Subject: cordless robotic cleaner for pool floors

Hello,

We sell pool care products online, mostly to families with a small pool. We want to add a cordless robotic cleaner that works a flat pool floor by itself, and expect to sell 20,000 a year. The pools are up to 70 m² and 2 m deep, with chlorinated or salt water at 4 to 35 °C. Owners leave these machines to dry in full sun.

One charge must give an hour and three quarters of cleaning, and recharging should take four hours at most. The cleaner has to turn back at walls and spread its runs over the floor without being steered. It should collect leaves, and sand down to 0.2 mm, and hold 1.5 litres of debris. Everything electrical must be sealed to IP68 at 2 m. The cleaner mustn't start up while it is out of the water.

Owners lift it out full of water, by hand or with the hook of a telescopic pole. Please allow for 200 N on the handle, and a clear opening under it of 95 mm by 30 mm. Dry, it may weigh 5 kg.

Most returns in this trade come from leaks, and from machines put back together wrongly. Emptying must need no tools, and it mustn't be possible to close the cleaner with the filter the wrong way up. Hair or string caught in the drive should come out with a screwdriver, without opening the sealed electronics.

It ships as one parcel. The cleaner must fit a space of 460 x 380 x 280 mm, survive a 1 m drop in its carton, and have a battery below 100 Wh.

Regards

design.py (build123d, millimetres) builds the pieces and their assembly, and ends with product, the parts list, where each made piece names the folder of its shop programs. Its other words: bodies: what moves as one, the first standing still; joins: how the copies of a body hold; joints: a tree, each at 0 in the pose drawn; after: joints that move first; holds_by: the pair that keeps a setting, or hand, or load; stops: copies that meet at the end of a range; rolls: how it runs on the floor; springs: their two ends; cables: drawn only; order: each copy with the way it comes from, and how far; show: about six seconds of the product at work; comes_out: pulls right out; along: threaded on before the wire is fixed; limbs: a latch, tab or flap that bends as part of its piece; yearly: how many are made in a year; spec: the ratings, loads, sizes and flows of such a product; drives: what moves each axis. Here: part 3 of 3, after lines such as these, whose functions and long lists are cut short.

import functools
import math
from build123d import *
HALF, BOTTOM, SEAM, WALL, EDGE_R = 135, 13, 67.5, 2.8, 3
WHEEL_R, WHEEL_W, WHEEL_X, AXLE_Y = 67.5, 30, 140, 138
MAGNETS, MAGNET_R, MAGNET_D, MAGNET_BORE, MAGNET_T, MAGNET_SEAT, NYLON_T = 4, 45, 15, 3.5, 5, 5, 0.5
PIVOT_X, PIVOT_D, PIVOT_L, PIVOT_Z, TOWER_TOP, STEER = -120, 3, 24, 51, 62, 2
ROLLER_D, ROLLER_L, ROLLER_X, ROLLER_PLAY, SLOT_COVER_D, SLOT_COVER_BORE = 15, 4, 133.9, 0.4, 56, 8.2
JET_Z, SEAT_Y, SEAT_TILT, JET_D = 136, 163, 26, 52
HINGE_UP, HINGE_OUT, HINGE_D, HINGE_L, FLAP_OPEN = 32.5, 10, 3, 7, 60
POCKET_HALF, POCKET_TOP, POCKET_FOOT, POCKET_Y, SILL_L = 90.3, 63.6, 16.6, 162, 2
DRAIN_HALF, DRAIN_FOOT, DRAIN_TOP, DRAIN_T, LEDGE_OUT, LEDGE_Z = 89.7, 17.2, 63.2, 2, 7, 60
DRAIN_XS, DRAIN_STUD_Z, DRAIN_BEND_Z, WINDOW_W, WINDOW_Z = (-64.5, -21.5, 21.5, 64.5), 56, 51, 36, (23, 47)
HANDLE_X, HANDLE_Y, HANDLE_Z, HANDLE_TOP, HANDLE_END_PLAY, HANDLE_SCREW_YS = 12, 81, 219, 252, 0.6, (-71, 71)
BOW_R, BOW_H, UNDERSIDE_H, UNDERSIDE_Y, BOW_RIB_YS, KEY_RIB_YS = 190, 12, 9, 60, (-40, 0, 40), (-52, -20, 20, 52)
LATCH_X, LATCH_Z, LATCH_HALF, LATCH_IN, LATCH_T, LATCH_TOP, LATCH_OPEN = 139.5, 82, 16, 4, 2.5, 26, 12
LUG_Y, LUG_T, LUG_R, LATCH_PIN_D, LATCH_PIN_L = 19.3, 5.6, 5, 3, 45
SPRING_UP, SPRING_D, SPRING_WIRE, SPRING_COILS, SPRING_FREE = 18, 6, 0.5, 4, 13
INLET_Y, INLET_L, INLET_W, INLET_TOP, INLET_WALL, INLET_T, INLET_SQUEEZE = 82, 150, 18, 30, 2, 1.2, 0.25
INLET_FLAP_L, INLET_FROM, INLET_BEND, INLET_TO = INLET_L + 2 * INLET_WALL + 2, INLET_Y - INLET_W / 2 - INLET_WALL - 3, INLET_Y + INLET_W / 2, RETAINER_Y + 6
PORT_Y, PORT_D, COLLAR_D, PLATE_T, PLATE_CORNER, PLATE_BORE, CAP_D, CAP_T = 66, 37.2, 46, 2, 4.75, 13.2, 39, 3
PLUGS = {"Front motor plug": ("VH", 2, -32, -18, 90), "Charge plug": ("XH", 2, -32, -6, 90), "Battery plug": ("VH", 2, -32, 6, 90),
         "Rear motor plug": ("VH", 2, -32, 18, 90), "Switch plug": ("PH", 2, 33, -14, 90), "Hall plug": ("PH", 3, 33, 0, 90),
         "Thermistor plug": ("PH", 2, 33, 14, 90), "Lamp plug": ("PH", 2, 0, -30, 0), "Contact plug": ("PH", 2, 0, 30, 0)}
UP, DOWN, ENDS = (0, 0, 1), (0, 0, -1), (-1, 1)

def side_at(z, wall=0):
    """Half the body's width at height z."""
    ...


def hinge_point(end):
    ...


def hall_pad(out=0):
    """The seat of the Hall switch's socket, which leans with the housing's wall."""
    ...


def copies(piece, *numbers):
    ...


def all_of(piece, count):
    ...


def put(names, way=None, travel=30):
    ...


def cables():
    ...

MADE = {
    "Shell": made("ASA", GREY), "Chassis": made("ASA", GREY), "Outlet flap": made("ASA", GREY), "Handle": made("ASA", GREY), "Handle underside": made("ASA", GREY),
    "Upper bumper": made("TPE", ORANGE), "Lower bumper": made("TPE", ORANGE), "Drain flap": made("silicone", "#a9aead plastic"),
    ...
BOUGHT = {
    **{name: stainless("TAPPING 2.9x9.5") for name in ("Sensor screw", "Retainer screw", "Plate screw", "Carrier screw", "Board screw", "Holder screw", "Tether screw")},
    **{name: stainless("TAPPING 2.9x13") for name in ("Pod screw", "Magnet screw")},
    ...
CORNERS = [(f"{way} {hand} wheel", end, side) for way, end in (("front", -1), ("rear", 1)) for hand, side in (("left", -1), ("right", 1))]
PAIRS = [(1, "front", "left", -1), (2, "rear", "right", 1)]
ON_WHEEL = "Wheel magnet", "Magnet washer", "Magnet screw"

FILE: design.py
COVER = [*(f"{piece}-1" for piece in (
             "Shell", "Handle", "Handle underside", "Hall sensor", "Sensor screw", "Sensor socket", "Sensor plug", "Pod housing", "Pod cup", "Pod O-ring", "Well seal", "Float", "Valve seal", "Relief valve",
             "Valve nut", "Battery", "Board carrier", "Control board", "Switch boot", "Switch holder", "Power switch", "Switch nut", "Charge socket", "Socket cap", "Tether washer", "Tether screw",
             "Lens", "Status lamp", *PLUGS)),
         *(copy for piece in ("Handle screw", "Latch pin", "Latch spring", "Motor plate", "Port O-ring", "Motor cap", "Cap O-ring", "Motor", "Duct", "Battery pad", "Holder screw", "Socket nut",
                              "Water contact", "Contact potting") for copy in all_of(piece, 2)),
         *(copy for piece in ("Flap pin", "Upper bumper", "Mounting screw", "Shaft seal", "Sealing washer", "Motor screw", "Duct screw", "Carrier screw", "Board screw") for copy in all_of(piece, 4)),
         *all_of("Pod screw", 8), *all_of("Plate screw", 8)]


def pump_steps(n, end):
    out, back = (0, end, 0), (0, -end, 0)
    # The greased seals go over the shaft's thread, flat and groove on a fitting sleeve
    cap = [put(f"Motor cap-{n}"), put(f"Shaft seal-{2 * n - 1}", out), put(f"Shaft seal-{2 * n}", out), put(f"Cap O-ring-{n}", back)]
    return [put(f"Motor plate-{n}"), put([f"Motor-{n}", f"Motor rotor-{n}"], back, 50), {"group": f"cap {n}", "steps": cap}, put(f"@cap {n}", out, 50),
            put(copies("Sealing washer", 2 * n - 1, 2 * n), out), put(copies("Motor screw", 2 * n - 1, 2 * n), out), put(f"Shaft clip-{n}", (end, 0, 0)),
            put(f"Propeller-{n}", out), put(f"Propeller nut-{n}", out)]


def order():
    base = [put("Pod cup-1"), put(all_of("Water contact", 2), DOWN), {"put": all_of("Contact potting", 2), "in_place": "poured"},
            put("Well seal-1", DOWN, 80), put("Lens-1", UP, 80), put("Status lamp-1", UP, 80), put("Switch boot-1", UP, 80),
            {"group": "switch", "steps": [put("Switch holder-1"), put("Power switch-1", UP), put("Switch nut-1", DOWN)]}, put("@switch", UP, 80), put(all_of("Holder screw", 2), UP, 80),
            put("Charge socket-1", DOWN), put("Socket nut-1", UP, 80), put("Socket cap-1", DOWN), put("Tether washer-1", DOWN), put("Tether screw-1", DOWN),
            put("Battery pad-1", UP, 80), put("Battery-1", UP, 80), put("Battery pad-2", UP),
            put("Board carrier-1", UP, 70), put(all_of("Carrier screw", 4), UP, 80), put("Control board-1", UP), put([f"{name}-1" for name in PLUGS], UP),
            put(all_of("Board screw", 4), UP), put("Pod O-ring-1", UP)]
    outward, inward = hall_pad().z_dir, -hall_pad().z_dir
    pod = [put("Pod housing-1"), put("Valve seal-1", UP), put("Relief valve-1", UP), put("Valve nut-1", DOWN, 90), put("Sensor socket-1", outward),
           {"put": ["Socket nut-2"], "path": [list(inward * 12), [0, 0, -70]]}]
    for n, way, _, end in PAIRS:
        out = (0, end, 0)
        pod += [put(f"Port O-ring-{n}", out), {"group": f"{way} pump", "steps": pump_steps(n, end)}, put(f"@{way} pump", out, 75), put(copies("Plate screw", *range(4 * n - 3, 4 * n + 1)), out),
                put(f"Duct-{n}", out, 50), put(copies("Duct screw", 2 * n - 1, 2 * n), out)]
    # The pod is shut and leak-tested on its own; the Hall switch is plugged on from outside, once the pod is in the shell
    pod += [{"group": "pod base", "steps": base}, put("@pod base", DOWN, 40), put(all_of("Pod screw", 8), DOWN), put("Float-1", UP, 40)]
    top = [put("Shell-1"), {"group": "handle", "steps": [put("Handle-1"), put("Handle underside-1", DOWN)]}, put("@handle", UP), put(all_of("Handle screw", 2), DOWN, 160),
           put("Hall sensor-1", DOWN, 70), put("Sensor screw-1", DOWN, 80), {"group": "pod", "steps": pod}, put("@pod", DOWN, 140), put(all_of("Mounting screw", 4), UP, 70),
           {"put": ["Sensor plug-1"], "path": [list(outward * 12), [0, 0, -130]]}]
    steps = [put("Chassis-1"), put(all_of("Ballast plate", 2), UP, 60), put(all_of("Ballast screw", 4), UP, 60), put(all_of("Inlet flap", 2), UP, 60),
             put(all_of("Inlet retainer", 2), UP, 60), put(all_of("Retainer screw", 6), UP, 60)]
    for n, _, _, end in PAIRS:
        top += [put(copies("Upper bumper", 2 * n - 1, 2 * n), (0, end, 0)), put(f"Outlet flap-{n}", (0, end, 0)), put(f"Flap pin-{2 * n - 1}", (-1, 0, 0), 10), put(f"Flap pin-{2 * n}", (1, 0, 0), 10)]
        steps += [put(copies("Lower bumper", 2 * n - 1, 2 * n), (0, end, 0)), put(f"Drain flap-{n}", (0, end, 0), 55), put(f"Axle-{n}", (1, 0, 0), 320), put(f"Axle pin-{n}", UP, 40),
                  {"group": f"screen {n}", "steps": [put(f"Screen mesh-{n}"), put(f"Screen frame-{n}", (0, end, 0))]}, put(f"@screen {n}", UP, 60)]
    steps.append(put(["Axle roller-1", "Roller inner ring-1"], (1, 0, 0), 40))
    for n, (name, _, side) in enumerate(CORNERS, 1):
        out, back = (side, 0, 0), (-side, 0, 0)
        wheel = [put(f"Wheel-{n}"), put(f"Wheel bush-{2 * n - 1}", back), put(f"Wheel bush-{2 * n}", out)] + [put(all_of(piece, MAGNETS), back) for piece in ON_WHEEL if n == 2]
        steps += [put("Slot cover-1" if n == 4 else f"Wheel shim-{n}", out, 40), {"group": name, "steps": wheel}, put(f"@{name}", out, 40),
                  put(f"Wheel washer-{n}", out), put(f"Wheel screw-{n}", out), put(f"Hub cap-{n}", out)]
    steps += [{"group": "filter", "steps": [put("Filter mesh-1"), put("Filter frame-1", UP)]}, put("@filter", UP, 80),
              {"group": "top", "steps": top}, put("@top", UP, 120)]
    for n, _, _, side in PAIRS:
        steps += [put(f"Latch spring-{n}", (side, 0, 0)), put(f"Latch-{n}", (side, 0, 0), 40), put(f"Latch pin-{n}", (0, side, 0), LATCH_PIN_L + 1)]
    return steps


product = {
    "name": "Cordless robotic pool cleaner",
    "yearly": 20000,
    "pieces": {**{name: {"folder": name.lower().replace(" ", "_"), **piece} for name, piece in MADE.items()}, **BOUGHT},
    "bodies": {
        "frame": ["Chassis-1"], "cover": COVER,
        "rear axle": ["Axle-2", "Roller inner ring-1", "Slot cover-1", "Wheel shim-3", *copies("Wheel washer", 3, 4), *copies("Wheel screw", 3, 4)], "axle roller": ["Axle roller-1"],
        **{name: [f"Wheel-{n}", f"Hub cap-{n}", *copies("Wheel bush", 2 * n - 1, 2 * n), *(copy for piece in ON_WHEEL if n == 2 for copy in all_of(piece, MAGNETS))]
           for n, (name, *_) in enumerate(CORNERS, 1)},
        **{f"{way} propeller": [f"{piece}-{n}" for piece in ("Motor rotor", "Shaft clip", "Propeller", "Propeller nut")] for n, way, *_ in PAIRS},
        **{f"{way} flap": [f"Outlet flap-{n}"] for n, way, *_ in PAIRS},
        **{f"{hand} latch": [f"Latch-{n}"] for n, _, hand, _ in PAIRS}},
    "joins": [
        *([copy, "Shell-1", "press"] for copy in all_of("Flap pin", 4) + all_of("Latch pin", 2)),
        *([copy, "Shell-1", "snap"] for copy in all_of("Upper bumper", 4)),
        *([copy, "Chassis-1", "snap"] for copy in all_of("Lower bumper", 4) + all_of("Drain flap", 2)),
        *([copy, "Chassis-1", "press"] for copy in all_of("Axle pin", 2)),
        *([f"Wheel bush-{n}", f"Wheel-{(n + 1) // 2}", "press"] for n in range(1, 9)),
        *([f"Hub cap-{n}", f"Wheel-{n}", "snap"] for n in range(1, 5)),
        *([f"{a}-{n}", f"{b}-{n}", how] for n in (1, 2) for a, b, how in (("Screen frame", "Screen mesh", "overmould"), ("Shaft clip", "Motor rotor", "snap"), ("Contact potting", "Water contact", "glue"))),
        *([f"Shaft seal-{n}", f"Motor cap-{(n + 1) // 2}", "press"] for n in range(1, 5)),
        *([copy, "Pod cup-1", "glue"] for copy in (*all_of("Contact potting", 2), "Well seal-1")), ["Handle underside-1", "Handle-1", "weld"],
        ["Filter frame-1", "Filter mesh-1", "overmould"], ["Filter frame-1", "Chassis-1", "rests"],
        *([copy, "Battery-1", "glue"] for copy in all_of("Battery pad", 2)),
        *(["Pod cup-1", copy, "overmould"] for copy in all_of("Water contact", 2)),
        ["Lens-1", "Pod cup-1", "glue"], ["Status lamp-1", "Lens-1", "glue"], ["Socket cap-1", "Charge socket-1", "snap"],
        # Only each header is soldered; the plug, drawn as one with it, is pushed in and locks
        *([f"{name}-1", "Control board-1", "solder"] for name in PLUGS)],
    "joints": [
        # Shut, the cover is caught by both latches; with them pressed open, a hand lifts it off
        {"name": "cover", "type": "slide", "on": "frame", "moves": "cover", "at": [0, 0, SEAM], "axis": UP, "range": [0, 80], "comes_out": True, "holds_by": "hand",
         "after": {"left latch": LATCH_OPEN, "right latch": LATCH_OPEN}},
        {"name": "steering", "type": "hinge", "on": "frame", "moves": "rear axle", "at": [PIVOT_X, AXLE_Y, SEAM], "axis": UP, "range": [-STEER, STEER], "holds_by": "load"},
        {"name": "axle roller", "type": "hinge", "on": "rear axle", "moves": "axle roller", "at": [ROLLER_X + ROLLER_L / 2, AXLE_Y, SEAM], "axis": [1, 0, 0]},
        *({"name": name, "type": "hinge", "on": "frame" if end < 0 else "rear axle", "moves": name, "at": [side * (WHEEL_X + WHEEL_W / 2), end * AXLE_Y, SEAM], "axis": [1, 0, 0]} for name, end, side in CORNERS),
        *({"name": f"{way} propeller", "type": "hinge", "on": "cover", "moves": f"{way} propeller", "at": [0, end * PORT_Y, JET_Z], "axis": [0, end, 0]} for _, way, _, end in PAIRS),
        *({"name": f"{way} flap", "type": "hinge", "on": "cover", "moves": f"{way} flap", "at": list(hinge_point(end)), "axis": [end, 0, 0], "range": [0, FLAP_OPEN], "holds_by": "load"} for _, way, _, end in PAIRS),
        *({"name": f"{hand} latch", "type": "hinge", "on": "cover", "moves": f"{hand} latch", "at": [side * LATCH_X, 0, LATCH_Z], "axis": [0, -side, 0], "range": [0, LATCH_OPEN]} for _, _, hand, side in PAIRS)],
    "stops": [*({"joint": f"{way} flap", "at": angle, "between": [f"Outlet flap-{n}", "Shell-1"]} for n, way, *_ in PAIRS for angle in (0, FLAP_OPEN)),
              *({"joint": f"{hand} latch", "at": angle, "between": [f"Latch-{n}", "Shell-1"]} for n, _, hand, _ in PAIRS for angle in (0, LATCH_OPEN)),
              *({"joint": "steering", "at": angle, "between": ["Axle roller-1", "Chassis-1"]} for angle in (-STEER, STEER))],
    "springs": [{"copy": f"Latch spring-{n}", "from": ["cover", [side * side_at(LATCH_Z + SPRING_UP), 0, LATCH_Z + SPRING_UP]],
                 "to": [f"{hand} latch", [side * (LATCH_X + LATCH_IN), 0, LATCH_Z + SPRING_UP]]} for n, _, hand, side in PAIRS],
    "limbs": [*({"name": f"{way} inlet", "of": f"Inlet flap-{n}", "box": [[-INLET_L, INLET_FROM - 1, -1], [INLET_L, INLET_BEND - 1, INLET_T + 1]],
                 "at": [0, end * (INLET_BEND - 1), INLET_TOP + INLET_T], "axis": [-end, 0, 0], "range": [0, 70]} for n, way, _, end in PAIRS),
              *({"name": f"{way} drain", "of": f"Drain flap-{n}", "box": [[-HALF, -1, 0], [HALF, DRAIN_T + 1, DRAIN_BEND_Z]],
                 "at": [0, end * (POCKET_Y + DRAIN_T), DRAIN_BEND_Z], "axis": [end, 0, 0], "range": [0, 30]} for n, way, _, end in PAIRS)],
    # No wheel is driven: the jet pushes the cleaner along
    "rolls": {"along": [0, 1, 0], "wheels": [[name, f"Wheel-{n}"] for n, (name, *_) in enumerate(CORNERS, 1)]},
    "drives": [{"joint": f"{way} propeller", "by": [f"Motor-{n}", f"Motor rotor-{n}"], "rated": 0.045, "peak": 0.18, "speed": 21000} for n, way, *_ in PAIRS],
    # Rails: the pack gives 11.1 V, 2.7 A running and 10.5 A at a start or stall, through the battery plug and a 10 A slow fuse; the power switch feeds a regulator for 5 V, 30 mA.
    # The charger gives 12.6 V, 2 A through the socket, the charge plug, a MOSFET and a blocking diode. It also wakes the 5 V; the controller then holds the motors off,
    # and turns the MOSFET on only while the pack's thermistor reads 0 to 45 C.
    # Each motor hangs on its own plug and low-side MOSFET with a flywheel diode; a shared shunt and its amplifier report stall and dry running; with the switch off both gates are pulled low.
    # The Hall switch (three cores, through the sealed sensor socket), water contacts, thermistor and lamp each have a plug and a pin of the controller.
    "cables": cables(),
    "order": order(),
    # The right-handed propellers turn backward about their outward axes to blow outward. The right rear wheel's drag trails the axle to one end of its slot, and on the way back to the other
    "show": [{"move": {"rear flap": FLAP_OPEN, "rear propeller": -360, "front inlet": 50, "rear inlet": 50, "steering": STEER}, "seconds": 0.6},
             {"move": {"roll": -350, "rear propeller": -2880}, "seconds": 2, "steady": True},
             {"move": {"rear flap": 0, "front flap": FLAP_OPEN, "front propeller": -360, "steering": -STEER}, "seconds": 0.8},
             {"move": {"roll": 0, "front propeller": -2880}, "seconds": 2, "steady": True},
             {"move": {"front flap": 0, "front inlet": 0, "rear inlet": 0}, "seconds": 0.6}],
    "spec": {"size": [340, 418, HANDLE_TOP], "grams": 3900, "volts": 11.1, "watts": 28, "ip": 68, "run_hours": 1.75, "depth_m": 2, "use": "outdoor, wet", "celsius": [4, 35],
             # Lifted out by its handle with 13 litres of water, most of which stands on the chassis and hangs on the latches
             "loads": [{"on": "Handle underside-1", "newtons": 200, "way": UP, "at": [0, 0, HANDLE_TOP - BOW_H - UNDERSIDE_H]}],
             "flows": [{"of": "water", "bar": 0.02, "in": [0, -end * INLET_Y, BOTTOM + 2], "out": [0, end * (SEAT_Y - 5), JET_Z],
                        "open": {"front inlet": 60, "rear inlet": 60, f"{way} flap": FLAP_OPEN}, "bore": 8} for _, way, _, end in PAIRS]},
}
